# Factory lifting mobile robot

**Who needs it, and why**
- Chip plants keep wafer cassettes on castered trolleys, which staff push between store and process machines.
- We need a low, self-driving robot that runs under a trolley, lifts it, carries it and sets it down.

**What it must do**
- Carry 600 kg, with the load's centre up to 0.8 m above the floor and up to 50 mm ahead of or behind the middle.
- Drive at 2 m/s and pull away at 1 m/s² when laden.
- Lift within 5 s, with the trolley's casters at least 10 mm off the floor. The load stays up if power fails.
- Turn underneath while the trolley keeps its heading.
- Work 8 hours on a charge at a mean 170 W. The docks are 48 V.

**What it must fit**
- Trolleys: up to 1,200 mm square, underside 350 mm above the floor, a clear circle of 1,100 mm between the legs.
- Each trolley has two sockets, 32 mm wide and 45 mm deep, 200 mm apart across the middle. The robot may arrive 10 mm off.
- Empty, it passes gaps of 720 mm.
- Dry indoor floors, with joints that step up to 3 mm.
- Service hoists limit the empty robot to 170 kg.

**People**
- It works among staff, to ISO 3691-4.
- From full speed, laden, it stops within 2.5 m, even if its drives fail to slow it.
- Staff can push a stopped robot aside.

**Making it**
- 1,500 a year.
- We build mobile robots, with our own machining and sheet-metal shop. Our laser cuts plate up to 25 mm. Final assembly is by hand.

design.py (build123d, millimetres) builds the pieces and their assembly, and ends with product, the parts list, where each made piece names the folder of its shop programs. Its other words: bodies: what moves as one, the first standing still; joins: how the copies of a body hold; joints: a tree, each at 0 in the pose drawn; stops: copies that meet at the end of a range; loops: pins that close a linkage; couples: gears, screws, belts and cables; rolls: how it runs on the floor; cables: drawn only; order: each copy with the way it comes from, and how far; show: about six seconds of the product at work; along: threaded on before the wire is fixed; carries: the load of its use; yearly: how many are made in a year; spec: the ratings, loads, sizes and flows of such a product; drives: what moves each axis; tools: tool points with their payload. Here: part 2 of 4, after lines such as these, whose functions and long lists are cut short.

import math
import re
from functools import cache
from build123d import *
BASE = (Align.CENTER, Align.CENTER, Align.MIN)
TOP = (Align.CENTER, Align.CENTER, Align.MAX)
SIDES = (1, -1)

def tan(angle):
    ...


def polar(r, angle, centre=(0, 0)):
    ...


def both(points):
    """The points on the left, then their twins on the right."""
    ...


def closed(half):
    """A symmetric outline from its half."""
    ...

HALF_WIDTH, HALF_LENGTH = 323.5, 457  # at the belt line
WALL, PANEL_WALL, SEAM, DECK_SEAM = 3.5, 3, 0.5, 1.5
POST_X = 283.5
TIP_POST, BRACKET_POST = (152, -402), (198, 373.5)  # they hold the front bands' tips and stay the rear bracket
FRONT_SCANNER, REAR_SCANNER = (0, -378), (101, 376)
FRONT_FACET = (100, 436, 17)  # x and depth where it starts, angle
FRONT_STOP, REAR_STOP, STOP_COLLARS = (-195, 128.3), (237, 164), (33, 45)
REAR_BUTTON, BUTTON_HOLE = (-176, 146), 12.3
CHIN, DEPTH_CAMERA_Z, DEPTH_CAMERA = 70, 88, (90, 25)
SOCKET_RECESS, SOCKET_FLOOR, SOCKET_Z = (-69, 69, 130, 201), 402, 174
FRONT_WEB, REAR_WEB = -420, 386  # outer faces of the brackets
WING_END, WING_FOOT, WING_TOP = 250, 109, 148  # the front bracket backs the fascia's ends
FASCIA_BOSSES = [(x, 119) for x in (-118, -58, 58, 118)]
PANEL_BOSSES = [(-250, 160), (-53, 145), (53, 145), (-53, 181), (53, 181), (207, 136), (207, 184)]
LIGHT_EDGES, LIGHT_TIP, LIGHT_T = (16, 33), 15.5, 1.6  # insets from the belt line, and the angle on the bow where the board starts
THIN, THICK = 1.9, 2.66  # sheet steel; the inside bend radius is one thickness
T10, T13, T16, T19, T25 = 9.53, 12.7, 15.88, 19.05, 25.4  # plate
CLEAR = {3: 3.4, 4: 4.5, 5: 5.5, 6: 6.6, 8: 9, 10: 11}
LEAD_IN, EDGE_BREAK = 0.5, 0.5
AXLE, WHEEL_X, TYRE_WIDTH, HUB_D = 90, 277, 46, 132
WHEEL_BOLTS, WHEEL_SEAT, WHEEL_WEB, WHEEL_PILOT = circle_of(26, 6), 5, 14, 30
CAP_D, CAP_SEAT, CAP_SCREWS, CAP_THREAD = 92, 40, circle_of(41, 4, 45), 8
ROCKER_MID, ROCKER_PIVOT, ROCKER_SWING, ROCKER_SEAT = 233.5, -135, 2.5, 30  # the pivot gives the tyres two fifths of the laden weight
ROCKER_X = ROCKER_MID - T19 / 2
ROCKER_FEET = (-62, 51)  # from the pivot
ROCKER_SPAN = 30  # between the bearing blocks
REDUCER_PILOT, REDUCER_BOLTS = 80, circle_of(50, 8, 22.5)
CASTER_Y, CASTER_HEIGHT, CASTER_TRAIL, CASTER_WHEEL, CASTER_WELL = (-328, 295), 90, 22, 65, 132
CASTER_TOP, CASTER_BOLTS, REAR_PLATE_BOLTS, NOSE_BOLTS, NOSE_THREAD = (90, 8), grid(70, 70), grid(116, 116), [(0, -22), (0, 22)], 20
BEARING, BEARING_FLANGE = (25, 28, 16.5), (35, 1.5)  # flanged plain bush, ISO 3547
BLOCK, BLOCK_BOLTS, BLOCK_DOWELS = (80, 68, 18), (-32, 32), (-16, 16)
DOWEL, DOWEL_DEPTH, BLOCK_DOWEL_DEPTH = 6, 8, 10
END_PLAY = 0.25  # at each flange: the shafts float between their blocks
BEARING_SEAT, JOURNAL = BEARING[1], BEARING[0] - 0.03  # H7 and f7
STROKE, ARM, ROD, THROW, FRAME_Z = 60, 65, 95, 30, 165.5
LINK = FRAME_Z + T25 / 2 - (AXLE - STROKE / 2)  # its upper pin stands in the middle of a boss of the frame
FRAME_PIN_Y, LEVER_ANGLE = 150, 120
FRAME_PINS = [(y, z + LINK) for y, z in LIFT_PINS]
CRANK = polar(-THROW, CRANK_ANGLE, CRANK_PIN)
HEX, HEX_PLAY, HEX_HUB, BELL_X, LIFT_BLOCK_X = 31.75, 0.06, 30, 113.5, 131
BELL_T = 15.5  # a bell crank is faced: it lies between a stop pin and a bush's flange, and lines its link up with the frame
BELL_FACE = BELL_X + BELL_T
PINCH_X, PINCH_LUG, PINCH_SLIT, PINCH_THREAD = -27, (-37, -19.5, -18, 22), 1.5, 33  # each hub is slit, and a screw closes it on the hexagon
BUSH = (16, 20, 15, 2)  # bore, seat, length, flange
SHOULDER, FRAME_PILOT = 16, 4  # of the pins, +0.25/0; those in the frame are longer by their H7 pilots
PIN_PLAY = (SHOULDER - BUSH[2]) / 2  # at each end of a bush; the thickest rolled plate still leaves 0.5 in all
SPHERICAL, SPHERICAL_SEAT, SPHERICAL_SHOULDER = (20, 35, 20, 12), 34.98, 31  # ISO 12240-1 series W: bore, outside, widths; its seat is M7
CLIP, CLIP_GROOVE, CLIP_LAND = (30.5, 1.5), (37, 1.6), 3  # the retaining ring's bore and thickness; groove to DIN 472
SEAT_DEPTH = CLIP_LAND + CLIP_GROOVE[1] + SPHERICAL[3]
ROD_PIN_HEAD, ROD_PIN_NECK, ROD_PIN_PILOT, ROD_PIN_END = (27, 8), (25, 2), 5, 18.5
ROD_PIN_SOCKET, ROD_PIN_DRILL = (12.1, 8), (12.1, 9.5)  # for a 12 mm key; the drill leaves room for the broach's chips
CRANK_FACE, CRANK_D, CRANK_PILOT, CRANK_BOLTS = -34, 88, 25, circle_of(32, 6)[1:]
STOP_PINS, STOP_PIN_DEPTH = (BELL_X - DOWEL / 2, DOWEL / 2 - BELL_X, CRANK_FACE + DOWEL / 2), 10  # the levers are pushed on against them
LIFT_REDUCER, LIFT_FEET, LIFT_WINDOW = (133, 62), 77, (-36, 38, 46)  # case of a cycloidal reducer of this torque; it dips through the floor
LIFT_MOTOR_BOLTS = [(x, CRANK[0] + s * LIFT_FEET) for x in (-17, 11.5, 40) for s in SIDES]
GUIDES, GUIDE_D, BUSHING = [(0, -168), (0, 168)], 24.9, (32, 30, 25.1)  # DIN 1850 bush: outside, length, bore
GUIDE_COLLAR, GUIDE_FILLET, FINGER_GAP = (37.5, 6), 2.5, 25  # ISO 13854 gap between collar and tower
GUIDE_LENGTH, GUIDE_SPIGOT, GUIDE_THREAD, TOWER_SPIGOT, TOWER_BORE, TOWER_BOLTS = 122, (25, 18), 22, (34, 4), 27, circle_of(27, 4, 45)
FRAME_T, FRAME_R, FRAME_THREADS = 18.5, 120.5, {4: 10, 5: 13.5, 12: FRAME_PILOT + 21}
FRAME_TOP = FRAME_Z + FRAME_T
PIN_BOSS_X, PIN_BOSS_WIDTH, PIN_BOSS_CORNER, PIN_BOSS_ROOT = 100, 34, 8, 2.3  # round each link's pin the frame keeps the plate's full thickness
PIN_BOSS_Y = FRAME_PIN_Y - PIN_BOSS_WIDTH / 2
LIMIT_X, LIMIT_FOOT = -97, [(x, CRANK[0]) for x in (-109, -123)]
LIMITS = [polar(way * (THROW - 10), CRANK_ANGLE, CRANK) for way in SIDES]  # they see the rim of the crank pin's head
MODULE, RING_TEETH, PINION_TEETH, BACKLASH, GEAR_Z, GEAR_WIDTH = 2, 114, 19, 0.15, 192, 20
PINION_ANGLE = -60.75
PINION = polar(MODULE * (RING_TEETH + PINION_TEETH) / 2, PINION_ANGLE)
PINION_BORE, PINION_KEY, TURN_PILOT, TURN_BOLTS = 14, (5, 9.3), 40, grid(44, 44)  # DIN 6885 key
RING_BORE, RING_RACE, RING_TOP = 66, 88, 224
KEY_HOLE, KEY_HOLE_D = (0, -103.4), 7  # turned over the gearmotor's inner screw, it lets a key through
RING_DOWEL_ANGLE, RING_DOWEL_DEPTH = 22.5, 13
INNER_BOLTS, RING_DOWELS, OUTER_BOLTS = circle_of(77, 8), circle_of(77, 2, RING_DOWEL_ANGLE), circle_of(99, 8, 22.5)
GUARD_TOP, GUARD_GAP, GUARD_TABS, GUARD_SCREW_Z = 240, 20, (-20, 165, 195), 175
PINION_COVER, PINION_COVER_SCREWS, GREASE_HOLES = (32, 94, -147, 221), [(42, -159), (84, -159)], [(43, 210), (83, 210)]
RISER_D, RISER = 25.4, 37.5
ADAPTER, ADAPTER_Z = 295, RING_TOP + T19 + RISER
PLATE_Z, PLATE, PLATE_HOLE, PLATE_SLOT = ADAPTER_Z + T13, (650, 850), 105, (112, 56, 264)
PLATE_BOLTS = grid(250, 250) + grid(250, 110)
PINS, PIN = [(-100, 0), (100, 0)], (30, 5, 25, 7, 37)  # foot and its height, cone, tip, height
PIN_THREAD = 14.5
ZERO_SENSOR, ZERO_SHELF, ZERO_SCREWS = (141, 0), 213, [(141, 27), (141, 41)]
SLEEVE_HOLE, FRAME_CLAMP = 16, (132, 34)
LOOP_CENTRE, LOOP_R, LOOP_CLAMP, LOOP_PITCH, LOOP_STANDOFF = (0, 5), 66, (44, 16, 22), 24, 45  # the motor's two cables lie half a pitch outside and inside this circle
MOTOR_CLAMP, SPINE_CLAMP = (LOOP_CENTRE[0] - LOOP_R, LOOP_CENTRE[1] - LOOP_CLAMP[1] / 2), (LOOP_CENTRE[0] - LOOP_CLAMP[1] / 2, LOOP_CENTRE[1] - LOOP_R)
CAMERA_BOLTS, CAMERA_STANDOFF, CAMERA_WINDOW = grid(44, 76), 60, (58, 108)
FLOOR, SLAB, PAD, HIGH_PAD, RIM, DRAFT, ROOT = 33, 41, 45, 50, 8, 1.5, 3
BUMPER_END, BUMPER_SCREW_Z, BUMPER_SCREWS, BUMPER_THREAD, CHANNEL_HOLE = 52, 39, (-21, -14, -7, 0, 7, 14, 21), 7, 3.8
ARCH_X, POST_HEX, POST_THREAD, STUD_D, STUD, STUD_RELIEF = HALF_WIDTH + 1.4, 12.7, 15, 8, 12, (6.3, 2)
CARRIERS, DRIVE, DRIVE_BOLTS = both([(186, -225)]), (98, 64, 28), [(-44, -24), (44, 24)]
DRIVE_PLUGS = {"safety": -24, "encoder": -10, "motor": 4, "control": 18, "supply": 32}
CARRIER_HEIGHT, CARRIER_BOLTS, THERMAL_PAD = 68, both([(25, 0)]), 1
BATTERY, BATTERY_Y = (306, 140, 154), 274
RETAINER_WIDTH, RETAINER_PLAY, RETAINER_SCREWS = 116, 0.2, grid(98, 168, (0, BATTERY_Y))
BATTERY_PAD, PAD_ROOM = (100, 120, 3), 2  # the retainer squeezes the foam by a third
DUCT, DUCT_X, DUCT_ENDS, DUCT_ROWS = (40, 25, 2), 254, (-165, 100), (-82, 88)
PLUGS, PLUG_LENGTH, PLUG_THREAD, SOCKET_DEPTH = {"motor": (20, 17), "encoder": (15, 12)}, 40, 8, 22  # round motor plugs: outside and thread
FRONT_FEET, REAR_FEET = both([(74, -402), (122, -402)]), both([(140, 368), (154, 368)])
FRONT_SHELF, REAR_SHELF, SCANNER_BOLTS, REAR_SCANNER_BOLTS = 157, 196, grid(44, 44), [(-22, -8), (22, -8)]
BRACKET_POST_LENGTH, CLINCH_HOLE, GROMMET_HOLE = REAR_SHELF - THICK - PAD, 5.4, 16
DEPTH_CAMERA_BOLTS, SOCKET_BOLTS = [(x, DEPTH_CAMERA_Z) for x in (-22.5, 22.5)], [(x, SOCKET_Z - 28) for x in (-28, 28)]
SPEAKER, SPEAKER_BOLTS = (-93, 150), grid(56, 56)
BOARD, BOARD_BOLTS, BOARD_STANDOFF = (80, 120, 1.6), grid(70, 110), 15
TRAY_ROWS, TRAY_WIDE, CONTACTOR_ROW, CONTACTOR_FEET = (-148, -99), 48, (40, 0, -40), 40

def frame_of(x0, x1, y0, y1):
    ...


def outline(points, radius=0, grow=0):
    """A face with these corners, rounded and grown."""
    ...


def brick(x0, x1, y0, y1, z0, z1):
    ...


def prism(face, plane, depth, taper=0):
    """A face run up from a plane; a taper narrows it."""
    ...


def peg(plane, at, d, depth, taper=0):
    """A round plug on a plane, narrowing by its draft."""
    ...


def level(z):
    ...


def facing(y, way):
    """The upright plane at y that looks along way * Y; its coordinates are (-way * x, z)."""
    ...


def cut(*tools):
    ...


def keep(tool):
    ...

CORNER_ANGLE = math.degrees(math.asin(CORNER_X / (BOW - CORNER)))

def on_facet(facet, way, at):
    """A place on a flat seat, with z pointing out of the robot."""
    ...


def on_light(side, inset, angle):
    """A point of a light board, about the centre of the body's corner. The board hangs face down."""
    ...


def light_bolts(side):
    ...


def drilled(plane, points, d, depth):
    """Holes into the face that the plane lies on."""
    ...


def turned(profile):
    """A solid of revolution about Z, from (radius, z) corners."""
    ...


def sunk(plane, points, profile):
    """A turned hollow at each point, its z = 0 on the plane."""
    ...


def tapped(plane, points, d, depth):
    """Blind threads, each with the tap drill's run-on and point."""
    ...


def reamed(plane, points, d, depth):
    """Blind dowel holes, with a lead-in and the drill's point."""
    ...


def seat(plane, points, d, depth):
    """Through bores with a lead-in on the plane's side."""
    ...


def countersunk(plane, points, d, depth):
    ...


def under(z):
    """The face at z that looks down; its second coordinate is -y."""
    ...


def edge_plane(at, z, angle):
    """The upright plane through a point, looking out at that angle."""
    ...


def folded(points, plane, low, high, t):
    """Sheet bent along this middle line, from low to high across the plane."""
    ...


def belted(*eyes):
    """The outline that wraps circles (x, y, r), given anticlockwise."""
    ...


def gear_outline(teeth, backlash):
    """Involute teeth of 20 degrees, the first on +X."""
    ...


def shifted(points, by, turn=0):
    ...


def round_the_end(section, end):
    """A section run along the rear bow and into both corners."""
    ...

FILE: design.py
# ---- Wheels and rockers ----
def stepped_bore(face, *steps):
    """The profile of bores (radius, floor), one within the other, each with its edge broken."""
    points = []
    for r, floor in steps:
        points += [(r + EDGE_BREAK, face), (r, face + math.copysign(EDGE_BREAK, floor - face)), (r, floor)]
        face = floor
    return points


HUB_INNER_SIDE = stepped_bore(0, (37, WHEEL_SEAT), (WHEEL_PILOT / 2, WHEEL_SEAT + WHEEL_WEB))
HUB_OUTER_SIDE = stepped_bore(TYRE_WIDTH, (59, 43), (47, CAP_SEAT), (36, WHEEL_SEAT + WHEEL_WEB), (WHEEL_PILOT / 2, WHEEL_SEAT))
HUB_PROFILE = [(HUB_D / 2, 0), (HUB_D / 2, TYRE_WIDTH), *HUB_OUTER_SIDE[:-1], *HUB_INNER_SIDE[-2::-1]]  # the tyre covers the rim's two edges


def make_wheel_hub():
    with BuildPart() as hub:
        add(turned(HUB_PROFILE))
        drilled(level(WHEEL_SEAT + WHEEL_WEB), WHEEL_BOLTS, CLEAR[8], WHEEL_WEB)
        tapped(level(CAP_SEAT), CAP_SCREWS, 4, CAP_THREAD)
    return hub.part


def make_tyre():
    with BuildPart() as tyre:
        Cylinder(AXLE, TYRE_WIDTH, align=BASE)
        fillet(tyre.edges().filter_by(GeomType.CIRCLE), 4)
        drilled(level(TYRE_WIDTH), [(0, 0)], HUB_D, TYRE_WIDTH)
    return tyre.part


def make_hub_cap():
    with BuildPart() as cap:
        Cylinder(CAP_D / 2, THIN, align=BASE)
        drilled(level(THIN), CAP_SCREWS, CLEAR[4], THIN)
    return cap.part


ROCKER_NOSE = (CASTER_Y[0] - ROCKER_PIVOT, CASTER_HEIGHT + T13 - AXLE)


def make_rocker():
    """About its pivot, x to the rear. Two feet meet the chassis at the ends of its swing."""
    wheel, (nose, sole), (front, tail) = -ROCKER_PIVOT, ROCKER_NOSE, ROCKER_FEET
    toe, heel = [PAD - AXLE + (abs(foot) + 7) * tan(ROCKER_SWING) for foot in ROCKER_FEET]
    with BuildPart() as rocker:
        with BuildSketch():
            add(outline([(nose - 34, sole), (nose + 50, sole), (front - 24, -10), (front - 11, toe), (front + 11, toe), (front + 22, -30), (tail - 20, -30), (tail - 11, heel), (tail + 11, heel),
                         (tail + 20, -22), (wheel, -22), (wheel, 26), (tail, 28), (front, 42), (nose - 34, 42)], 4))
            with Locations((wheel, 0)):
                Circle(60)
            add(outline([(front - 2, -12), (-32, -12), (-32, 20), (front - 10, 20)], 8), mode=Mode.SUBTRACT)
        extrude(amount=T19)
        seat(level(T19), [(0, 0)], ROCKER_SEAT, T19)
        seat(level(T19), [(wheel, 0)], REDUCER_PILOT, T19)
        drilled(level(T19), shifted(REDUCER_BOLTS, (wheel, 0)), CLEAR[8], T19)
        for _, y in NOSE_BOLTS:
            tapped(edge_plane((nose + y, sole), T19 / 2, -90), [(0, 0)], 10, NOSE_THREAD)
    return rocker.part


def journal(face):
    """A shaft's end, from its shoulder outward through the bush in a block's face."""
    r, shoulder, end = JOURNAL / 2, face - BEARING_FLANGE[1] - END_PLAY, face - BEARING_FLANGE[1] + BEARING[2] + 1
    return [(r, shoulder), (r, end - 1), (r - 0.6, end), (0, end)]


ROCKER_SHAFT_END = journal(ROCKER_SPAN / 2)
ROCKER_SHOULDER = ROCKER_SHAFT_END[0][1]
ROCKER_SHAFT = [(r, -z) for r, z in ROCKER_SHAFT_END[::-1]] + [(18.5, -ROCKER_SHOULDER), (18.5, -T19 / 2), (ROCKER_SEAT / 2 + 0.025, -T19 / 2),
                                                                (ROCKER_SEAT / 2 + 0.025, T19 / 2), (14.7, T19 / 2 + 1), (14.7, ROCKER_SHOULDER)] + ROCKER_SHAFT_END


def make_rocker_shaft():
    with BuildPart() as shaft:
        add(turned(ROCKER_SHAFT))
    return shaft.part


def make_bearing_block():
    """About its bore, which opens to z = 0."""
    (w, h, t), foot = BLOCK, PAD - AXLE
    with BuildPart() as block:
        add(brick(-w / 2, w / 2, foot, foot + h, 0, t))
        seat(under(0), [(0, 0)], BEARING_SEAT, t)
        sole = edge_plane((0, foot), t / 2, -90)
        drilled(sole, [(0, x) for x in BLOCK_BOLTS], CLEAR[8], h)
        reamed(sole, [(0, x) for x in BLOCK_DOWELS], DOWEL, BLOCK_DOWEL_DEPTH)
    return block.part


def make_front_caster_plate():
    with BuildPart() as plate:
        with BuildSketch():
            RectangleRounded(CASTER_TOP[0], CASTER_TOP[0], 8)
        extrude(amount=T13)
        drilled(level(T13), CASTER_BOLTS, 8, T13)
        countersunk(under(0), NOSE_BOLTS, 10, T13)
    return plate.part


TRAY_POSTS = both([(POST_X - ROCKER_MID, 0)])


def make_rear_caster_plate():
    with BuildPart() as plate:
        with BuildSketch():
            RectangleRounded(140, 140, 12)
        extrude(amount=T10)
        drilled(level(T10), REAR_PLATE_BOLTS, CLEAR[8], T10)
        drilled(level(T10), CASTER_BOLTS + TRAY_POSTS, 8, T10)
        drilled(level(T10), BOARD_BOLTS, 3, T10)
    return plate.part


# ---- Lift linkage ----
LIFT_JOURNAL = journal(LIFT_BLOCK_X)
LIFT_SHAFT_END = [(0, 0), (20, 0), (20, LIFT_JOURNAL[0][1] - 2.6), (15.5, LIFT_JOURNAL[0][1])] + LIFT_JOURNAL


def make_lift_shaft():
    with BuildPart() as shaft:
        with BuildSketch():
            RegularPolygon(HEX / 2, 6, major_radius=False)
        extrude(amount=LIFT_JOURNAL[-1][1], both=True)
        keep(turned([(r, -z) for r, z in LIFT_SHAFT_END[:1:-1]] + LIFT_SHAFT_END[2:]))
        reamed(facing(HEX / 2, 1), [(0, z) for z in STOP_PINS], DOWEL, STOP_PIN_DEPTH)
    return shaft.part


def lever_blank(t, *eyes):
    """A lever's outline, with the lug and the seat of its pinch screw."""
    x0, x1, y0, y1 = PINCH_LUG
    with BuildPart() as blank:
        with BuildSketch():
            add([belted((0, 0, HEX_HUB), *eyes), outline(frame_of(x0, 0, y0, y1), 2)])
            add(outline(frame_of(x0 - 10, x1, y0 - 20, y0), 1), mode=Mode.SUBTRACT)
        extrude(amount=t)
    return blank.part


def pinch_seat(t):
    return edge_plane((PINCH_X, PINCH_LUG[2]), t / 2, -90)


def clamp_hub(t):
    """The broached hexagon of a lever, its slit, and the hole of the screw across it."""
    with BuildSketch() as hexagon:
        RegularPolygon((HEX + HEX_PLAY) / 2, 6, major_radius=False)
    cut(prism(hexagon.face(), level(0), t), brick(PINCH_LUG[0], -HEX / 2, -PINCH_SLIT / 2, PINCH_SLIT / 2, 0, t))
    tapped(pinch_seat(t), [(0, 0)], 8, PINCH_THREAD)
    drilled(pinch_seat(t), [(0, 0)], CLEAR[8], -PINCH_LUG[2])


def rod_pin_seat(face, at):
    """A bore that centres the pin, and the thread behind it."""
    drilled(face, [at], 16, T19)
    seat(face, [at], SPHERICAL[0], ROD_PIN_PILOT)


BELL_EYES, LEVER_EYE = [(ARM, 0, 15), (0, ARM, 15)], (ARM, 0, 19)


def make_bell_crank():
    with BuildPart() as crank:
        add(lever_blank(BELL_T, *BELL_EYES))
        drilled(level(BELL_T), [eye[:2] for eye in BELL_EYES], 12, BELL_T)
        clamp_hub(BELL_T)
    return crank.part


def make_drive_lever():
    with BuildPart() as lever:
        add(lever_blank(T19, LEVER_EYE))
        rod_pin_seat(under(0), LEVER_EYE[:2])
        clamp_hub(T19)
    return lever.part


def two_eyes(length, eye, width, bore, t=T13, deep=T13):
    with BuildPart() as link:
        with BuildSketch() as shape:
            with Locations((0, 0), (length, 0)):
                Circle(eye)
            Rectangle(length, width, align=(Align.MIN, Align.CENTER))
            fillet([v for v in shape.vertices() if abs(abs(v.Y) - width / 2) < 0.01], 12)
        extrude(amount=t)
        seat(level(t), [(0, 0), (length, 0)], bore, deep)
    return link.part


def make_lift_link():
    return two_eyes(LINK, 16, 22, BUSH[1])


def make_tie_rod():
    return two_eyes(2 * FRAME_PIN_Y, 16, 18, BUSH[1])


def make_connecting_rod():
    """Each bearing is pressed in against a shoulder and shut in by a retaining ring."""
    eyes = [(0, 0), (ROD, 0)]
    with BuildPart() as rod:
        add(two_eyes(ROD, 25, 22, SPHERICAL_SEAT, T19, SEAT_DEPTH))
        drilled(level(T19), eyes, SPHERICAL_SHOULDER, T19)
        cut(*[peg(level(T19 - CLIP_LAND - CLIP_GROOVE[1]), at, *CLIP_GROOVE) for at in eyes])
    return rod.part


ROD_PIN_R, ROD_PIN_TOP = SPHERICAL[0] / 2 - 0.01, SPHERICAL[2] + ROD_PIN_NECK[1] + ROD_PIN_HEAD[1]
ROD_PIN_RELIEF = (13, 3, 0.5 - ROD_PIN_PILOT)  # diameter, width, and the pilot's end
ROD_PIN_PROFILE = [(0, -ROD_PIN_END), (6.8, -ROD_PIN_END), (8, 1.2 - ROD_PIN_END), (8, ROD_PIN_RELIEF[2] - ROD_PIN_RELIEF[1]), (ROD_PIN_RELIEF[0] / 2, ROD_PIN_RELIEF[2] - ROD_PIN_RELIEF[1]),
                   (ROD_PIN_RELIEF[0] / 2, ROD_PIN_RELIEF[2]), (ROD_PIN_R - LEAD_IN, ROD_PIN_RELIEF[2]), (ROD_PIN_R, ROD_PIN_RELIEF[2] + LEAD_IN), (ROD_PIN_R, SPHERICAL[2]), (ROD_PIN_NECK[0] / 2, SPHERICAL[2]),
                   (ROD_PIN_NECK[0] / 2, ROD_PIN_TOP - ROD_PIN_HEAD[1]), (ROD_PIN_HEAD[0] / 2, ROD_PIN_TOP - ROD_PIN_HEAD[1]), (ROD_PIN_HEAD[0] / 2, ROD_PIN_TOP - LEAD_IN),
                   (ROD_PIN_HEAD[0] / 2 - LEAD_IN, ROD_PIN_TOP), (0, ROD_PIN_TOP)]


def make_rod_pin():
    """z = 0 is the crank's face. Its neck clamps the bearing's ball there, and its end stays inside the crank."""
    r, depth = ROD_PIN_DRILL[0] / 2, ROD_PIN_DRILL[1]
    with BuildPart() as pin:
        add(turned(ROD_PIN_PROFILE))
        sunk(level(ROD_PIN_TOP), MIDDLE, [(0, 0.5), (r, 0.5), (r, -depth), (0, -depth - r * tan(31))])
        hex_socket(ROD_PIN_TOP, *ROD_PIN_SOCKET)
    return pin.part


CRANK_PROFILE = [(CRANK_PILOT / 2 + LEAD_IN, 0), (CRANK_D / 2 - LEAD_IN, 0), (CRANK_D / 2, LEAD_IN), (CRANK_D / 2, T19 - LEAD_IN), (CRANK_D / 2 - LEAD_IN, T19), (CRANK_PILOT / 2, T19), (CRANK_PILOT / 2, LEAD_IN)]
CRANK_SINK = (15, 9)


def make_crank():
    with BuildPart() as crank:
        add(turned(CRANK_PROFILE))
        rod_pin_seat(level(T19), (THROW, 0))
        drilled(level(T19), CRANK_BOLTS, CLEAR[8], T19)
        drilled(level(T19), CRANK_BOLTS, *CRANK_SINK)
    return crank.part


TOWER, TOWER_FLANGE, BUSHING_SEAT = FRAME_Z - GUIDE_COLLAR[1] - FINGER_GAP - PAD, 10, BUSHING[0]
BUSHING_FOOT = TOWER - LEAD_IN - BUSHING[1]
TOWER_PROFILE = [(TOWER_BORE / 2, -TOWER_SPIGOT[1]), (TOWER_SPIGOT[0] / 2 - 0.52, -TOWER_SPIGOT[1]), (TOWER_SPIGOT[0] / 2 - 0.02, LEAD_IN - TOWER_SPIGOT[1]), (TOWER_SPIGOT[0] / 2 - 0.02, 0), (33, 0), (33, TOWER_FLANGE),
                 (20, TOWER_FLANGE), (20, TOWER), (BUSHING_SEAT / 2 + LEAD_IN, TOWER), (BUSHING_SEAT / 2, TOWER - LEAD_IN), (BUSHING_SEAT / 2, BUSHING_FOOT), (TOWER_BORE / 2, BUSHING_FOOT)]


def make_guide_tower():
    with BuildPart() as tower:
        add(turned(TOWER_PROFILE))
        drilled(level(TOWER_FLANGE), TOWER_BOLTS, CLEAR[5], TOWER_FLANGE)
    return tower.part


POST_PROFILE = [(0, -GUIDE_LENGTH), (GUIDE_D / 2 - 1, -GUIDE_LENGTH), (GUIDE_D / 2, 1 - GUIDE_LENGTH), (GUIDE_D / 2, -GUIDE_COLLAR[1]), (GUIDE_COLLAR[0] / 2, -GUIDE_COLLAR[1]), (GUIDE_COLLAR[0] / 2, 0),
                (GUIDE_SPIGOT[0] / 2 - 0.015, 0), (GUIDE_SPIGOT[0] / 2 - 0.015, GUIDE_SPIGOT[1] - LEAD_IN), (GUIDE_SPIGOT[0] / 2 - 0.515, GUIDE_SPIGOT[1]), (0, GUIDE_SPIGOT[1])]


def make_guide_post():
    """An M12 screw draws its collar against the frame; the two posts share the braking force."""
    with BuildPart() as post:
        add(turned(POST_PROFILE))
        fillet(post.edges().filter_by(GeomType.CIRCLE).filter_by_position(Axis.Z, -GUIDE_COLLAR[1], -GUIDE_COLLAR[1]).sort_by(SortBy.RADIUS)[0], GUIDE_FILLET)
        tapped(level(GUIDE_SPIGOT[1]), [(0, 0)], 12, GUIDE_THREAD)
    return post.part


PIN_FACES = [edge_plane((s * BELL_FACE, y), z - FRAME_Z, 90 - 90 * s) for s in SIDES for y, z in FRAME_PINS]


def frame_recess():
    """The cross that is milled out of the frame's top, between the bosses of its four pins."""
    beyond = 2 * FRAME_R
    corner = [(beyond, PIN_BOSS_Y), (PIN_BOSS_X, PIN_BOSS_Y), (PIN_BOSS_X, beyond)]
    with BuildPart() as recess:
        with BuildSketch(level(FRAME_T)):
            add(outline(closed([(x, -y) for x, y in corner[::-1]] + corner), PIN_BOSS_CORNER))
        extrude(amount=T25 - FRAME_T)
        fillet(recess.edges().group_by(Axis.Z)[0], PIN_BOSS_ROOT)
    return recess.part

def make_lift_frame():
    """Its underside is z = 0. Each link's pin stands in a pilot in the milled face of a boss, and its shoulder seats on the pilot's floor."""
    end, top = PIN_BOSS_Y + PIN_BOSS_WIDTH, level(FRAME_T)
    quarter = [(100, 58), (BELL_FACE, 128), (BELL_FACE, end), (94, end), (56, 128), (28, 128), (28, 192)]
    front_left = [(28, -192), (28, -end), (BELL_FACE, -end), (BELL_FACE, -128), (100, -58)]
    ear = [(100, -14), (156, -14), (156, 58)]
    with BuildPart() as frame:
        with BuildSketch():
            add(outline(front_left + ear + quarter + [(-x, y) for x, y in quarter[::-1]] + [(-x, -y) for x, y in quarter], 4))
            Circle(FRAME_R)
            with Locations((0, 0)):
                RectangleRounded(92, 52, 16, mode=Mode.SUBTRACT)
        extrude(amount=T25)
        cut(frame_recess())
        drilled(top, INNER_BOLTS, 8, FRAME_T)
        seat(top, RING_DOWELS, 8, FRAME_T)
        seat(top, [PINION], TURN_PILOT, FRAME_T)
        seat(top, GUIDES, GUIDE_SPIGOT[0], FRAME_T)
        drilled(top, shifted(TURN_BOLTS, PINION), CLEAR[6], FRAME_T)
        drilled(top, [ZERO_SENSOR], SLEEVE_HOLE, FRAME_T)
        drilled(top, [FRAME_CLAMP, MOTOR_CLAMP], 5, FRAME_T)
        tapped(top, ZERO_SCREWS, 5, FRAME_THREADS[5])
        tapped(top, CAMERA_BOLTS + PINION_COVER_SCREWS, 4, FRAME_THREADS[4])
        for plane in PIN_FACES:
            tapped(plane, [(0, 0)], 12, FRAME_THREADS[12])
            drilled(plane, [(0, 0)], BUSH[0], FRAME_PILOT)
        for a in GUARD_TABS:
            tapped(edge_plane(polar(FRAME_R, a), GUARD_SCREW_Z - FRAME_Z, a), [(0, 0)], 4, FRAME_THREADS[4])
    return frame.part


def make_limit_bracket():
    ys, foot = [y for y, _ in LIMITS], PAD + THIN / 2
    with BuildPart() as bracket:
        add(folded([(LIMIT_X - 34, foot), (LIMIT_X + THIN / 2, foot), (LIMIT_X + THIN / 2, 119)], Plane.XZ, -max(ys) - 15, -min(ys) + 15, THIN))
        drilled(Plane.YZ.offset(LIMIT_X + THIN), LIMITS, 12.4, THIN)
        drilled(level(PAD + THIN), LIMIT_FOOT, 6, THIN)
    return bracket.part


# ---- Turntable ----
def make_pinion():
    with BuildPart() as pinion:
        extrude(gear_outline(PINION_TEETH, BACKLASH), GEAR_WIDTH, dir=(0, 0, 1))
        seat(under(0), [(0, 0)], PINION_BORE, GEAR_WIDTH)
        cut(brick(0, PINION_KEY[1], -PINION_KEY[0] / 2, PINION_KEY[0] / 2, 0, GEAR_WIDTH))
    return pinion.part


GUARD_START, GUARD_FOOT, GUARD_TAB, GUARD_TAB_FOOT, GUARD_HOLE = PINION_ANGLE + GUARD_GAP / 2, FRAME_TOP + SEAM, 8, FRAME_Z + 2, 5


def make_gear_guard():
    section = lambda z0: Plane.XZ * outline(frame_of(FRAME_R, FRAME_R + THIN, z0, GUARD_TOP))
    with BuildPart() as guard:
        revolve(Rot(0, 0, GUARD_START) * section(GUARD_FOOT), Axis.Z, 360 - GUARD_GAP)
        for a in GUARD_TABS:
            revolve(Rot(0, 0, a - GUARD_TAB / 2) * section(GUARD_TAB_FOOT), Axis.Z, GUARD_TAB)
            drilled(edge_plane(polar(FRAME_R + THIN, a), GUARD_SCREW_Z, a), [(0, 0)], GUARD_HOLE, THIN + 0.5)
    return guard.part


def make_pinion_cover():
    x0, x1, front, top = PINION_COVER
    with BuildPart() as cover:
        add(folded([(front - 19, FRAME_TOP + THIN / 2), (front + THIN / 2, FRAME_TOP + THIN / 2), (front + THIN / 2, top - THIN / 2), (-80, top - THIN / 2)], Plane.YZ, x0, x1, THIN))
        left, right = x1 + 1 + 1.5 * THIN, x0 - 1 - 1.5 * THIN
        add(folded([(left, -82), (left, front + THIN / 2), (right, front + THIN / 2), (right, -123)], Plane.XY, FRAME_TOP + 6, top - 6, THIN))
        drilled(level(top), [(0, 0)], 2 * (FRAME_R + THIN + 1), THIN)
        drilled(level(FRAME_TOP + THIN), PINION_COVER_SCREWS, CLEAR[4], THIN)
        drilled(facing(front, -1), GREASE_HOLES, 4, THIN)
    return cover.part


def make_sensor_bracket():
    (x, y), foot = ZERO_SENSOR, FRAME_TOP + THIN / 2
    with BuildPart() as bracket:
        add(folded([(y - 13, ZERO_SHELF - THIN / 2), (y + 16, ZERO_SHELF - THIN / 2), (y + 16, foot), (y + 48, foot)], Plane.YZ, x - 13, x + 13, THIN))
        drilled(level(ZERO_SHELF), [ZERO_SENSOR], 12.4, THIN)
        drilled(level(FRAME_TOP + THIN), ZERO_SCREWS, CLEAR[5], THIN)
    return bracket.part


def make_turn_ring():
    with BuildPart() as ring:
        Cylinder(116, T19, align=BASE)
        drilled(level(T19), [(0, 0)], 164, T19)
        drilled(level(T19), OUTER_BOLTS, CLEAR[8], T19)
        drilled(level(T19), [KEY_HOLE], KEY_HOLE_D, T19)
    return ring.part


RISER_PROFILE = [(CLEAR[8] / 2, 0), (RISER_D / 2 - LEAD_IN, 0), (RISER_D / 2, LEAD_IN), (RISER_D / 2, RISER - LEAD_IN), (RISER_D / 2 - LEAD_IN, RISER), (CLEAR[8] / 2, RISER)]


def make_riser_post():
    with BuildPart() as post:
        add(turned(RISER_PROFILE))
    return post.part


def make_adapter_plate():
    with BuildPart() as plate:
        with BuildSketch():
            RectangleRounded(ADAPTER, ADAPTER + 12, 16)
            Circle(PLATE_HOLE / 2 + 8, mode=Mode.SUBTRACT)
        extrude(amount=T13)
        countersunk(level(T13), OUTER_BOLTS, 8, T13)
        drilled(level(T13), PLATE_BOLTS + [ZERO_SENSOR], 8, T13)
        drilled(level(T13), [KEY_HOLE], KEY_HOLE_D, T13)
    return plate.part


def lift_plate_blank():
    with BuildPart() as plate:
        with BuildSketch() as shape:
            Circle(PLATE[1] / 2)
            Rectangle(PLATE[0], PLATE[1] + 2, mode=Mode.INTERSECT)
            fillet([v for v in shape.vertices() if abs(v.Y) > 100], 30)
            Circle(PLATE_HOLE / 2, mode=Mode.SUBTRACT)
            with Locations((0, PLATE_SLOT[2])):
                RectangleRounded(*PLATE_SLOT[:2], 7, mode=Mode.SUBTRACT)
        extrude(amount=T13)
    return plate.part


def make_lift_plate():
    with BuildPart() as plate:
        add(lift_plate_blank())
        chamfer(plate.faces().filter_by(Plane.XY).edges(), EDGE_BREAK)
        countersunk(level(T13), PLATE_BOLTS, 8, T13)
        countersunk(under(0), PINS, 8, T13)
    return plate.part


PIN_PROFILE = [(0, 0), (PIN[0] / 2, 0), (PIN[0] / 2, PIN[1]), (PIN[2] / 2, PIN[1] + 5), (PIN[3] / 2, PIN[4] - 1.5), (PIN[3] / 2 - 1.5, PIN[4]), (0, PIN[4])]


def make_locating_pin():
    with BuildPart() as pin:
        add(turned(PIN_PROFILE))
        tapped(under(0), [(0, 0)], 8, PIN_THREAD)
    return pin.part


# ---- Brackets and trays ----
def make_front_bracket():
    """Carries fascia, depth camera and front scanner. Its wings lie behind the fascia's flat seats, and the stop button passes through one."""
    web, (_, y), (x0, depth, angle) = FRONT_WEB + THICK / 2, FRONT_SCANNER, FRONT_FACET
    behind = lambda x: (PANEL_WALL + THICK / 2) / polar(1, angle)[0] + (x - x0) * tan(angle) - depth
    knee = x0 + (web - behind(x0)) / tan(angle)
    with BuildPart() as bracket:
        add(folded([(-391, PAD + THICK / 2), (web, PAD + THICK / 2), (web, FRONT_SHELF - THICK / 2), (y + 28, FRONT_SHELF - THICK / 2)], Plane.YZ, -134, 134, THICK))
        cut(brick(-62, 62, -430, -380, 0, 72), *[brick(x, x + 100, -430, -300, WING_TOP, 170) for x in (-140, 40)])
        add(folded(closed([(WING_END, behind(WING_END)), (knee, web)]), Plane.XY, WING_FOOT, WING_TOP, THICK))
        drilled(Plane(on_facet(FRONT_FACET, -1, FRONT_STOP)), [(0, 0)], 23, PANEL_WALL + THICK + 1)
        back = facing(FRONT_WEB + THICK, 1)
        drilled(back, FASCIA_BOSSES, 4.4, THICK)
        drilled(back, DEPTH_CAMERA_BOLTS, CLEAR[3], THICK)
        drilled(back, [(0, DEPTH_CAMERA_Z)], 14, THICK)
        drilled(level(FRONT_SHELF), shifted(SCANNER_BOLTS, FRONT_SCANNER), CLEAR[3], THICK)
        drilled(level(PAD + THICK), FRONT_FEET, 6.5, THICK)
    return bracket.part


def make_rear_bracket():
    """Carries rear panel, charging socket, speaker and rear scanner."""
    web, (x, y), ear, end = REAR_WEB - THICK / 2, REAR_SCANNER, BRACKET_POST[0] - 14, BRACKET_POST[0] + 17
    with BuildPart() as bracket:
        add(folded([(357, PAD + THICK / 2), (web, PAD + THICK / 2), (web, REAR_SHELF - THICK / 2), (y - 18, REAR_SHELF - THICK / 2)], Plane.YZ, -258, end, THICK))
        shape = [(-162, 40), (162, 40), (162, 62), (end, 120), (end, 200), (-end, 200), (-end, 186), (-258, 172), (-258, 148), (-162, 62)]
        keep(prism(outline(shape), facing(REAR_WEB + 1, -1), 60))
        notches = [(-ear, x - 33, 188.5, 210), (-41, 41, SOCKET_Z - 22, 210), (x + 33, ear, 132, 210), (-125, 125, 40, 56)]
        cut(*[brick(x0, x1, 340, 400, z0, z1) for x0, x1, z0, z1 in notches])
        front = facing(REAR_WEB - THICK, -1)
        drilled(front, PANEL_BOSSES, 4.4, THICK)
        drilled(front, SOCKET_BOLTS, CLEAR[4], THICK)
        drilled(front, [SPEAKER], 52, THICK)
        drilled(front, [REAR_BUTTON], GROMMET_HOLE, THICK)
        drilled(front, shifted(SPEAKER_BOLTS, SPEAKER), CLINCH_HOLE, THICK)
        drilled(level(REAR_SHELF), both([BRACKET_POST]), 6, THICK)
        drilled(level(REAR_SHELF), shifted(REAR_SCANNER_BOLTS, REAR_SCANNER), CLEAR[3], THICK)
        drilled(level(PAD + THICK), REAR_FEET, 6.5, THICK)
    return bracket.part


UNIT_HOLES, CONTACTOR_HOLES = [p for y in TRAY_ROWS for p in both([(TRAY_WIDE, y)])], [(x, TRAY_ROWS[1] + s * CONTACTOR_FEET / 2) for x in CONTACTOR_ROW for s in SIDES]
TRAY_SCREWS = UNIT_HOLES + CONTACTOR_HOLES


def make_electronics_tray():
    """About the rear caster; the same on both sides."""
    side = 70 + 1.5 * THIN
    with BuildPart() as tray:
        add(folded([(-side, 16), (-side, THIN / 2), (side, THIN / 2), (side, 16)], Plane.XZ, -30, 173, THIN))
        extrude(outline(frame_of(-70, 70, 0, 70), 12), THIN, dir=(0, 0, 1))
        drilled(level(THIN), REAR_PLATE_BOLTS, 14.5, THIN)
        drilled(level(THIN), TRAY_POSTS, CLEAR[STUD_D], THIN)
        drilled(level(THIN), BOARD_BOLTS, 3.6, THIN)
        drilled(level(THIN), TRAY_SCREWS, CLINCH_HOLE, THIN)
    return tray.part


def make_battery_retainer():
    half, foot, top = BATTERY[1] / 2 + RETAINER_PLAY + THIN / 2, PAD + THIN / 2, PAD + BATTERY[2] + PAD_ROOM + THIN / 2
    with BuildPart() as retainer:
        add(folded([(BATTERY_Y + y, z) for y, z in closed([(half + 20, foot), (half, foot), (half, top)])], Plane.YZ, -RETAINER_WIDTH / 2, RETAINER_WIDTH / 2, THIN))
        cut(brick(-40, 40, 170, 380, 0, 66))
        drilled(level(PAD + THIN), RETAINER_SCREWS, 6.5, THIN)
    return retainer.part


CARRIER_MID = CARRIER_HEIGHT / 2
CARRIER_THREADS = [(s * x, y) for x, y in DRIVE_BOLTS for s in SIDES]
CARRIER_TOP = edge_plane((0, CARRIER_MID), T13 / 2, 90)


def make_drive_carrier():
    """It stands on edge with a drive on each face, leads their heat into the chassis, and lifts out with both after two screws."""
    with BuildPart() as carrier:
        extrude(outline(frame_of(-DRIVE[0] / 2, DRIVE[0] / 2, -CARRIER_MID, CARRIER_MID)), T13, dir=(0, 0, 1))
        drilled(level(T13), CARRIER_THREADS, 4, T13)
        drilled(CARRIER_TOP, [(0, x) for x, _ in CARRIER_BOLTS], CLEAR[6], CARRIER_HEIGHT)
    return carrier.part


# ---- Circuit boards, bare ----
def bare_board(size, holes):
    with BuildPart() as board:
        Box(*size, align=BASE)
        drilled(level(size[2]), holes, 3.2, size[2])
    return board.part


def make_power_board():
    return bare_board(BOARD, BOARD_BOLTS)


def make_controller_board():
    return bare_board(BOARD, BOARD_BOLTS)


def light_edges(side):
    """The arcs and the two ends of a light board, which follows the lens along the bow and round the corner."""
    runs = [(LIGHT_TIP, (LIGHT_TIP + CORNER_ANGLE) / 2, CORNER_ANGLE), (CORNER_ANGLE, 55, 90)]
    return [[on_light(side, inset, angle) for angle in angles] for inset in LIGHT_EDGES for angles in runs] + [[on_light(side, inset, angle) for inset in LIGHT_EDGES] for angle in (LIGHT_TIP, 90)]


def light_board(side):
    with BuildPart() as board:
        with BuildSketch():
            with BuildLine():
                for points in light_edges(side):
                    (ThreePointArc if len(points) == 3 else Line)(*points)
            make_face()
        extrude(amount=LIGHT_T, dir=(0, 0, 1))
        drilled(level(LIGHT_T), light_bolts(side), 3.2, LIGHT_T)
    return board.part


def make_light_board_left():
    return light_board(1)


def make_light_board_right():
    return light_board(-1)


# ---- Bought units, by their outsides ----
def square_body(size, z0, z1, corner=8):
    """A motor's square section, along Z."""
    h = size / 2
    return prism(outline(closed([(h - corner, -h), (h, corner - h), (h, h - corner), (h - corner, h)])), level(z0), z1 - z0)


def ring(inner, outer, z0, z1):
    with BuildPart() as tube:
        add(turned(frame_of(inner / 2, outer / 2, z0, z1)))
    return tube.part


OUTPUT_FACE = WHEEL_X + WHEEL_SEAT - ROCKER_X
TRAVEL_SOCKETS = [("motor", Pos(52, 0, -128)), ("encoder", Pos(50, -24, -128)), ("encoder", Pos(50, 24, -128))]  # the last is the safety encoder's
LIFT_SOCKETS = [(kind, Pos(x, 54, -134) * Rot(180, 0, 0)) for kind, x in zip(PLUGS, (12, -12))]
TURN_SOCKETS = [(kind, Pos(MOTOR_CLAMP[0] - PINION[0] - s * LOOP_PITCH / 2, 32, -16) * Rot(-90, 0, 0)) for kind, s in zip(PLUGS, SIDES)]


def socket_bosses(sockets):
    """Square housings on a motor, each with the threaded collar for its plug."""
    for kind, place in sockets:
        outside, thread = PLUGS[kind]
        add([place * Box(outside + 5, outside + 10, SOCKET_DEPTH, align=TOP, mode=Mode.PRIVATE), peg(Plane(place), (0, 0), thread, PLUG_THREAD)])


def make_motor_plug(kind):
    """z = 0 is its socket's face."""
    r, thread = [d / 2 for d in PLUGS[kind]]
    with BuildPart() as plug:
        add(turned([(0, PLUG_THREAD + 1), (thread, PLUG_THREAD + 1), (thread, 0), (r, 0), (r, 14), (r - 1, 15), (r - 1, PLUG_LENGTH - 8), (r - 3, PLUG_LENGTH), (0, PLUG_LENGTH)]))
    return plug.part


def make_travel_gearmotor():
    """Reducer, servo, brake and both encoders, from the flange inward."""
    with BuildPart() as case:
        add(turned([(0, -39), (45, -39), (45, -12), (58, -12), (58, 0), (REDUCER_PILOT / 2, 0), (REDUCER_PILOT / 2, 37), (39, 38), (20.05, 38), (20.05, 16), (25, 16), (25, 8), (0, 8)]))
        add([square_body(80, -50, -39), square_body(77, -128, -50, 12), square_body(80, -152, -128), peg(level(-176), (0, 0), 72, 24)])
        socket_bosses(TRAVEL_SOCKETS)
        drilled(level(0), REDUCER_BOLTS, 8, 12)
    return case.part


def make_travel_output():
    with BuildPart() as output:
        add(turned([(0, 8.05), (24.9, 8.05), (24.9, 15.95), (20, 15.95), (20, 38.5), (35, 38.5), (35, OUTPUT_FACE), (WHEEL_PILOT / 2, OUTPUT_FACE), (WHEEL_PILOT / 2, OUTPUT_FACE + 5), (0, OUTPUT_FACE + 5)]))
        drilled(level(OUTPUT_FACE), WHEEL_BOLTS, 8, 15)
    return output.part


def make_lift_gearmotor():
    """About its axis, z = 0 on the output flange and z outward; local x is forward."""
    foot, (d, length) = HIGH_PAD - CRANK[1], LIFT_REDUCER
    with BuildPart() as case:
        add([peg(level(-4 - length), (0, 0), d, length), peg(level(-87), (0, 0), 80, 83)])
        add([brick(s * (LIFT_FEET - 19) - 8, s * (LIFT_FEET - 19) + 8, foot, 0, -4 - length, -4) for s in SIDES])
        add([brick(s * (LIFT_FEET - 7.5) - 19.5, s * (LIFT_FEET - 7.5) + 19.5, foot, foot + 12, -87, -4) for s in SIDES])
        add([square_body(70, -176, -87, 10), peg(level(-200), (0, 0), 62, 24)])
        add(brick(-20, 20, 30, 50, -132, -114))
        socket_bosses(LIFT_SOCKETS)
        sunk(level(0), [(0, 0)], [(0, 0), (42.05, 0), (42.05, -16), (45, -16), (45, -24), (0, -24)])
        cut(*[peg(Plane((CRANK[0] - y, foot, CRANK_FACE - x), z_dir=(0, 1, 0)), (0, 0), CLEAR[10], 12) for x, y in LIFT_MOTOR_BOLTS])
    return case.part


def make_lift_output():
    with BuildPart() as output:
        add(turned([(0, -23.95), (44.9, -23.95), (44.9, -16.05), (42, -16.05), (42, 0), (CRANK_PILOT / 2, 0), (CRANK_PILOT / 2, 6), (0, 6)]))
        drilled(level(0), CRANK_BOLTS, 8, 18)
    return output.part


TURN_AXIS = -32


def make_turn_gearmotor():
    """A right-angle drive; z = 0 is its flange."""
    lying = Pos(0, 0, TURN_AXIS) * Rot(0, -90, 0)
    with BuildPart() as case:
        add([brick(-30, 30, -30, 30, -62, 0), peg(level(0), (0, 0), TURN_PILOT, 6)])
        add([lying * square_body(58, 30, 100), lying * square_body(60, 100, 132), lying * peg(level(132), (0, 0), 54, 24)])  # motor, brake, encoder
        socket_bosses(TURN_SOCKETS)
        sunk(level(0), [(0, 0)], [(0, 6), (10.05, 6), (10.05, -20), (14, -20), (14, -28), (0, -28)])
        drilled(level(0), TURN_BOLTS, 6, 15)
    return case.part


PINION_SEAT = GEAR_Z - FRAME_Z


def make_turn_output():
    end = PINION_SEAT + GEAR_WIDTH - 1
    with BuildPart() as output:
        add(turned([(0, -27.95), (13.9, -27.95), (13.9, -20.05), (10, -20.05), (10, PINION_SEAT), (PINION_BORE / 2, PINION_SEAT), (PINION_BORE / 2, end), (0, end)]))
        add(brick(5, PINION_KEY[1] - 0.3, -PINION_KEY[0] / 2, PINION_KEY[0] / 2, PINION_SEAT + 1, end - 1))
        drilled(level(end), [(0, 0)], 5, 13)
    return output.part


RACE = (GEAR_Z + 9, GEAR_Z + 19)
INNER_SEAT = FRAME_TOP + 27


def make_slewing_inner_ring():
    with BuildPart() as inner:
        add(turned([(RING_BORE, FRAME_TOP), (RING_RACE, FRAME_TOP), (RING_RACE, RACE[0]), (RING_RACE + 3, RACE[0]), (RING_RACE + 3, RACE[1]), (RING_RACE, RACE[1]), (RING_RACE, RING_TOP - 4), (RING_BORE, RING_TOP - 4)]))
        drilled(level(RING_TOP), INNER_BOLTS, CLEAR[8], RING_TOP - FRAME_TOP)
        drilled(level(RING_TOP), INNER_BOLTS, 15, RING_TOP - INNER_SEAT)
        drilled(level(FRAME_TOP + 12), RING_DOWELS[:1], 8, 12)
        with BuildSketch(level(FRAME_TOP)):  # the second dowel only clocks it
            with Locations(RING_DOWELS[1]):
                SlotOverall(10, 8, RING_DOWEL_ANGLE)
        extrude(amount=12, mode=Mode.SUBTRACT)
    return inner.part


def make_slewing_outer_ring():
    r = RING_RACE + 0.05
    with BuildPart() as outer:
        extrude(Pos(0, 0, GEAR_Z) * Rot(0, 0, PINION_ANGLE + 180 / RING_TEETH) * gear_outline(RING_TEETH, BACKLASH), GEAR_WIDTH, dir=(0, 0, 1))
        add(peg(level(GEAR_Z), (0, 0), 220, RING_TOP - GEAR_Z))
        cut(turned([(0, GEAR_Z), (r, GEAR_Z), (r, RACE[0] - 0.05), (r + 3, RACE[0] - 0.05), (r + 3, RACE[1] + 0.05), (r, RACE[1] + 0.05), (r, RING_TOP), (0, RING_TOP)]))
        drilled(level(RING_TOP), OUTER_BOLTS, 8, 16)
        drilled(level(RING_TOP), [KEY_HOLE], KEY_HOLE_D, RING_TOP - GEAR_Z)
    return outer.part


CASTER_AXLE = CASTER_WHEEL / 2 - CASTER_HEIGHT


def make_caster_top():
    """Its four screws are reached from below, through the chassis's well."""
    side, thick = CASTER_TOP
    with BuildPart() as top:
        with BuildSketch(level(-thick)):
            RectangleRounded(side, side, 8)
        extrude(amount=thick)
        add(turned([(0, -thick), (29, -thick), (29, -14), (10, -14), (10, -18), (16, -18), (16, -21), (0, -21)]))
        drilled(level(0), CASTER_BOLTS, CLEAR[8], thick)
    return top.part


def make_caster_fork():
    with BuildPart() as fork:
        add(peg(level(-24), (0, 0), 58, 9.95))
        add(prism(outline([(-18, -23), (26, -23), (CASTER_TRAIL + 13, CASTER_AXLE - 11), (CASTER_TRAIL - 12, CASTER_AXLE - 11)], 3), Plane.YZ.offset(-5), 10))
        sunk(level(0), [(0, 0)], [(0, -14), (10.05, -14), (10.05, -17.95), (16.1, -17.95), (16.1, -21.05), (0, -21.05)])
        cut(peg(Plane.YZ.offset(-6), (CASTER_TRAIL, CASTER_AXLE), 12.1, 12))
    return fork.part


def make_caster_wheels():
    r = CASTER_WHEEL / 2
    half = [(6, 5.1), (12, 5.1), (12, 6), (r - 2, 6), (r, 8), (r, 26), (r - 2, 28), (20, 28), (19, 25), (0, 25)]
    with BuildPart() as wheels:
        add(turned([(x, -z) for x, z in half[::-1]] + half))
    return wheels.part


def make_shaft_bush():
    (bore, outside, length), (flange, t) = BEARING, BEARING_FLANGE
    with BuildPart() as bush:
        add([ring(bore + 0.03, outside + 0.05, -t, length - t), ring(bore + 0.03, flange, -t, 0)])
    return bush.part


def make_link_bush():
    bore, outside, length, flange = BUSH
    with BuildPart() as bush:
        add([ring(bore + 0.06, outside + 0.05, PIN_PLAY, PIN_PLAY + length), ring(bore + 0.06, 26, PIN_PLAY, PIN_PLAY + flange)])
    return bush.part


def make_spherical_ball():
    with BuildPart() as ball:
        Sphere(14.5)
        Cylinder(ROD_PIN_NECK[0] / 2, SPHERICAL[2])
        keep(ring(SPHERICAL[0], 40, -SPHERICAL[2] / 2, SPHERICAL[2] / 2))
    return ball.part


def make_spherical_shell():
    with BuildPart() as shell:
        Cylinder(SPHERICAL[1] / 2, SPHERICAL[3])
        Sphere(14.54, mode=Mode.SUBTRACT)
    return shell.part


def make_retaining_ring():
    with BuildPart() as clip:
        add(ring(CLIP[0], CLIP_GROOVE[0], 0, CLIP[1]))
        cut(brick(0, CLIP_GROOVE[0], -4, 4, 0, CLIP[1]))
    return clip.part


def make_guide_bush():
    outside, length, bore = BUSHING
    return ring(bore, outside + 0.06, 0, length)


def hex_socket(z, across, deep):
    with BuildSketch() as socket:
        RegularPolygon(across / 2, 6, major_radius=False)
    cut(prism(socket.face(), level(z - deep), deep))


def shoulder_screw(length, d=BUSH[0], thread=12, head=24, high=11):
    """ISO 7379, with z = 0 at the foot of its shoulder."""
    top = length + high
    with BuildPart() as screw:
        add(turned([(0, -18), (thread / 2 - 1, -18), (thread / 2, -17), (thread / 2, 0), (d / 2, 0), (d / 2, length), (head / 2, length), (head / 2, top - 1), (head / 2 - 1, top), (0, top)]))
        hex_socket(top, d / 2, high / 2)
    return screw.part


def make_screw(kind, d, length):
    """ISO 4762, 7380 and 10642, and pan-head tapping screws."""
    r, head = d / 2, {3: 5.5, 4: 7, 5: 8.5, 6: 10, 8: 13, 10: 16, 12: 18}.get(d, 1.9 * d) / 2
    tip = [(0, -length), (0.15 * d, -length), (r, 0.8 * d - length)] if kind == "TAPPING" else [(0, -length), (r - 0.4, -length), (r, 0.4 - length)]
    top = {"ISO4762": [(r, 0), (head, 0), (head, 0.9 * d), (0.9 * head, d), (0, d)],
           "ISO7380": [(r, 0), (0.95 * d, 0), (0.95 * d, 0.1 * d), (0.8 * d, 0.3 * d), (0.4 * d, 0.55 * d), (0, 0.55 * d)],
           "ISO10642": [(r, -0.62 * d), (1.12 * d, 0), (0, 0)],
           "TAPPING": [(r, 0), (head, 0), (head, 0.48 * d), (0.65 * d, 0.83 * d), (0, 0.83 * d)]}[kind]
    with BuildPart() as screw:
        add(turned(tip + top))
        hex_socket(top[-1][1], (0.78 if kind == "ISO4762" else 0.55) * d, 0.4 * d)
    return screw.part


def make_dowel(d, length):
    with BuildPart() as dowel:
        add(turned([(0, 0), (d / 2 - 0.6, 0), (d / 2, 0.6), (d / 2, length - 0.6), (d / 2 - 0.6, length), (0, length)]))
    return dowel.part


def make_diamond_pin(d, length, pressed):
    """Above the pressed length it is relieved along X, toward its round partner."""
    with BuildPart() as pin:
        add([make_dowel(d, length), peg(level(1), (0, 0), d + 0.012, pressed - 1)])  # m6
        relief = outline([(0.4 * d, 0), (0.12 * d, d / 2), (d, d / 2), (d, -d / 2), (0.12 * d, -d / 2)])
        cut(*[prism(Rot(0, 0, turn) * relief, level(pressed), length) for turn in (0, 180)])
    return pin.part


def make_nut(d, across, high):
    with BuildPart() as nut:
        with BuildSketch():
            RegularPolygon(across / 2, 6, major_radius=False)
            Circle(d / 2, mode=Mode.SUBTRACT)
        extrude(amount=high)
    return nut.part


def make_standoff(d, across, length):
    with BuildPart() as standoff:
        with BuildSketch():
            RegularPolygon(across / 2, 6, major_radius=False)
        extrude(amount=length)
        add(peg(level(-8), (0, 0), d, 8))
        drilled(level(length), [(0, 0)], d, 9)
    return standoff.part


def make_bumper_strip():
    foot = [(3.6, 35), (1.9, 35), (1.9, 27.8), (4.5, 27.8), (4.5, 31.2), (6.05, 31.2), (6.05, 26.5)]
    with BuildSketch() as section:
        with BuildLine():
            Polyline(*[(u, 2 * BUMPER_SCREW_Z - z) for u, z in foot[::-1]], *foot)
            ThreePointArc((6.05, 26.5), (11.6, 32), (8.6, BUMPER_SCREW_Z))
            ThreePointArc((8.6, BUMPER_SCREW_Z), (11.6, 46), (6.05, 51.5))
        make_face()
    return round_the_end(section.face(), BUMPER_END)


def make_battery():
    w, d, h = BATTERY
    with BuildPart() as battery:
        Box(w, d, h, align=BASE)
        fillet(battery.edges().filter_by(Axis.Z) + battery.edges().group_by(Axis.Z)[-1], 4)
        cut(prism(outline(frame_of(-52, 52, -36, 36), 8), level(h - 34), 34))
        add(brick(-52, 52, -9, 9, h - 8, h))  # sunk handle, over its centre of mass
        add(brick(-135, -95, -22, 22, h, h + 17))  # plug
        add([brick(x, x + 5, -50, 50, h, h + 6) for x in (RETAINER_WIDTH / 2 + RETAINER_PLAY, -RETAINER_WIDTH / 2 - RETAINER_PLAY - 5)])  # strap guides
    return battery.part


def make_servo_drive():
    w, d, h = DRIVE
    with BuildPart() as drive:
        add([brick(-w / 2, w / 2, -d / 2, d / 2, 0, 4), brick(-39, 39, -d / 2 + 6, d / 2, 4, h)])
        add([brick(x - 6, x + 6, -d / 2, -d / 2 + 6, 7, 23) for x in DRIVE_PLUGS.values()])
        drilled(level(4), DRIVE_BOLTS, CLEAR[4], 4)
    return drive.part


def make_thermal_pad():
    with BuildPart() as pad:
        Box(*DRIVE[:2], THERMAL_PAD, align=BASE)
        drilled(level(THERMAL_PAD), DRIVE_BOLTS, 5, THERMAL_PAD)
    return pad.part


def make_code_camera():
    """It looks along -z from its flange, through a ring of lamps."""
    with BuildPart() as camera:
        add([brick(-29, 29, -45, 45, 0, 4), brick(-28, 28, -28, 28, 4, 48), peg(level(-14), (0, 0), 48, 14)])
        drilled(under(-14), [(0, 0)], 18, 2)
        drilled(level(4), CAMERA_BOLTS, CLEAR[4], 4)
    return camera.part


def make_front_scanner():
    with BuildPart() as scanner:
        add(turned([(0, 0), (39, 0), (39, 40), (36, 40), (34, 61), (31, 65), (0, 65)]))
        drilled(under(0), SCANNER_BOLTS, 3, 8)
    return scanner.part


def make_rear_scanner():
    with BuildPart() as scanner:
        with BuildSketch():
            RectangleRounded(60, 60, 6)
        extrude(amount=40)
        drilled(under(0), [(x, -y) for x, y in REAR_SCANNER_BOLTS], 3, 8)
    return scanner.part

def make_scanner_hood():
    with BuildPart() as hood:
        add(turned([(0, 0), (30, 0), (28, 43), (24, 49), (0, 49)]))
    return hood.part


def make_depth_camera():
    """z = 0 is its back, on the bracket."""
    deep = HALF_LENGTH - 0.5 + FRONT_WEB
    with BuildPart() as camera:
        with BuildSketch():
            SlotOverall(*DEPTH_CAMERA)
        extrude(amount=deep)
        with BuildSketch(level(deep)):
            SlotOverall(DEPTH_CAMERA[0] - 7, DEPTH_CAMERA[1] - 7)
        extrude(amount=-1.5, mode=Mode.SUBTRACT)
        drilled(under(0), [(x, 0) for x, _ in DEPTH_CAMERA_BOLTS], 3, 8)
    return camera.part


def make_camera_window():
    with BuildPart() as window:
        with BuildSketch():
            SlotOverall(DEPTH_CAMERA[0] - 7, DEPTH_CAMERA[1] - 7)
        extrude(amount=1.2)
        drilled(level(1.2), [(x, 0) for x in (-33, -18, 12, 32)], 9, 0.6)
    return window.part


def make_stop_button():
    """z = 0 is the panel's face."""
    with BuildPart() as button:
        add(turned([(0, -42), (10.5, -42), (10.5, -16), (11, -16), (11, 0.8), (13, 0.8), (13, 5), (9, 6), (9, 10), (15, 12), (15, 19), (12, 22), (0, 23)]))
    return button.part


def make_panel_button():
    with BuildPart() as button:
        add(turned([(0, -24), (5, -24), (5, -12), (6, -12), (6, 0), (8, 0), (7.4, 1.8), (5, 1.8), (5, 1), (4.4, 1), (4.4, 1.6), (0, 1.6)]))
    return button.part


def make_blanking_cap():
    with BuildPart() as cap:
        add(turned([(0, -10), (6, -10), (6, 0), (8.5, 0), (8, 1.5), (0, 2)]))
    return cap.part


def make_screen():
    with BuildPart() as screen:
        add([brick(-52, 52, -33, 33, -PANEL_WALL - 10, -PANEL_WALL), brick(-44, 44, -26.5, 26.5, -PANEL_WALL, -1)])
    return screen.part


def make_charging_socket():
    """z = 0 is the bracket's face."""
    with BuildPart() as socket:
        add([brick(-38, 38, -21, 21, -24, 14), brick(-38, 38, -34, -21, 0, 10)])
        add([peg(level(14), (0, 6 * s), 4, 2) for s in SIDES])  # pilot pins
        drilled(under(0), [(x, SOCKET_Z - z) for x, z in SOCKET_BOLTS], 4, 9)
    return socket.part


def make_charging_contact():
    """It stands 1 proud of the pilot pins, which so make last and break first."""
    thick = 3
    with BuildPart() as contact:
        extrude(outline([(8, -16), (14, -16), (28, 0), (14, 16), (8, 16)], 2), thick, dir=(0, 0, 1))
        drilled(level(thick), [(15, 0)], 9, thick)
        sunk(level(thick), [(23, 0), (12, 10), (12, -10)], [(0, 0), (2.2, 0), (2.2, -1.2), (1.8, -1.2), (1.6, -0.4), (0, -0.2)])  # sunk screw heads
    return contact.part


def make_speaker():
    with BuildPart() as speaker:
        add([brick(-33, 33, -33, 33, 0, 4), turned([(0, 4), (29, 4), (20, 16), (20, 26), (0, 26)])])
        drilled(level(4), SPEAKER_BOLTS, CLEAR[4], 4)
    return speaker.part


def make_proximity_switch():
    """M12 x 1, sensing at z = 0."""
    with BuildPart() as switch:
        add(turned([(0, -40), (4, -40), (5.2, -36), (6, -36), (6, 0), (0, 0)]))
    return switch.part


def make_clinch_nut():
    with BuildPart() as nut:
        add(turned([(2, -0.9), (CLINCH_HOLE / 2, -0.9), (CLINCH_HOLE / 2, 0), (3.95, 0), (3.95, 2), (2, 2)]))
    return nut.part


def make_cable_duct():
    """Open above, with slotted walls; y is the robot's own."""
    (w, h, t), (front, rear) = DUCT, DUCT_ENDS
    with BuildPart() as duct:
        add(brick(-w / 2, w / 2, front, rear, 0, h))
        cut(brick(t - w / 2, w / 2 - t, front, rear, t, h), *[brick(-w, w, y, y + 8, 8, h) for y in range(front + 18, rear - 18, 25)])
        drilled(level(t), [(0, y) for y in DUCT_ROWS], CLEAR[5], t)
    return duct.part


def make_twin_clamp(size, pitch, holes):
    # Its two cables run along Y; the halves are drawn as one and the rubber inserts are left out
    w, d, h = size
    with BuildPart() as clamp:
        Box(w, d, h, align=BASE)
        for s, hole in zip(SIDES, holes):
            drilled(facing(d / 2, 1), [(s * pitch / 2, h / 2)], hole, d)
        drilled(level(h), [(0, 0)], CLEAR[5], h)
    return clamp.part


def make_grommet(grip, lips):
    """Its groove starts at z = 0; a sleeve has a lip at that end only."""
    r = GROMMET_HOLE / 2
    with BuildPart() as grommet:
        add([ring(13, 2 * r + 0.2, 0, grip), ring(13, 2 * r + 4, -1.5, 0), ring(13, 2 * r + 4, grip, grip + 1.5)][:1 + lips])
    return grommet.part
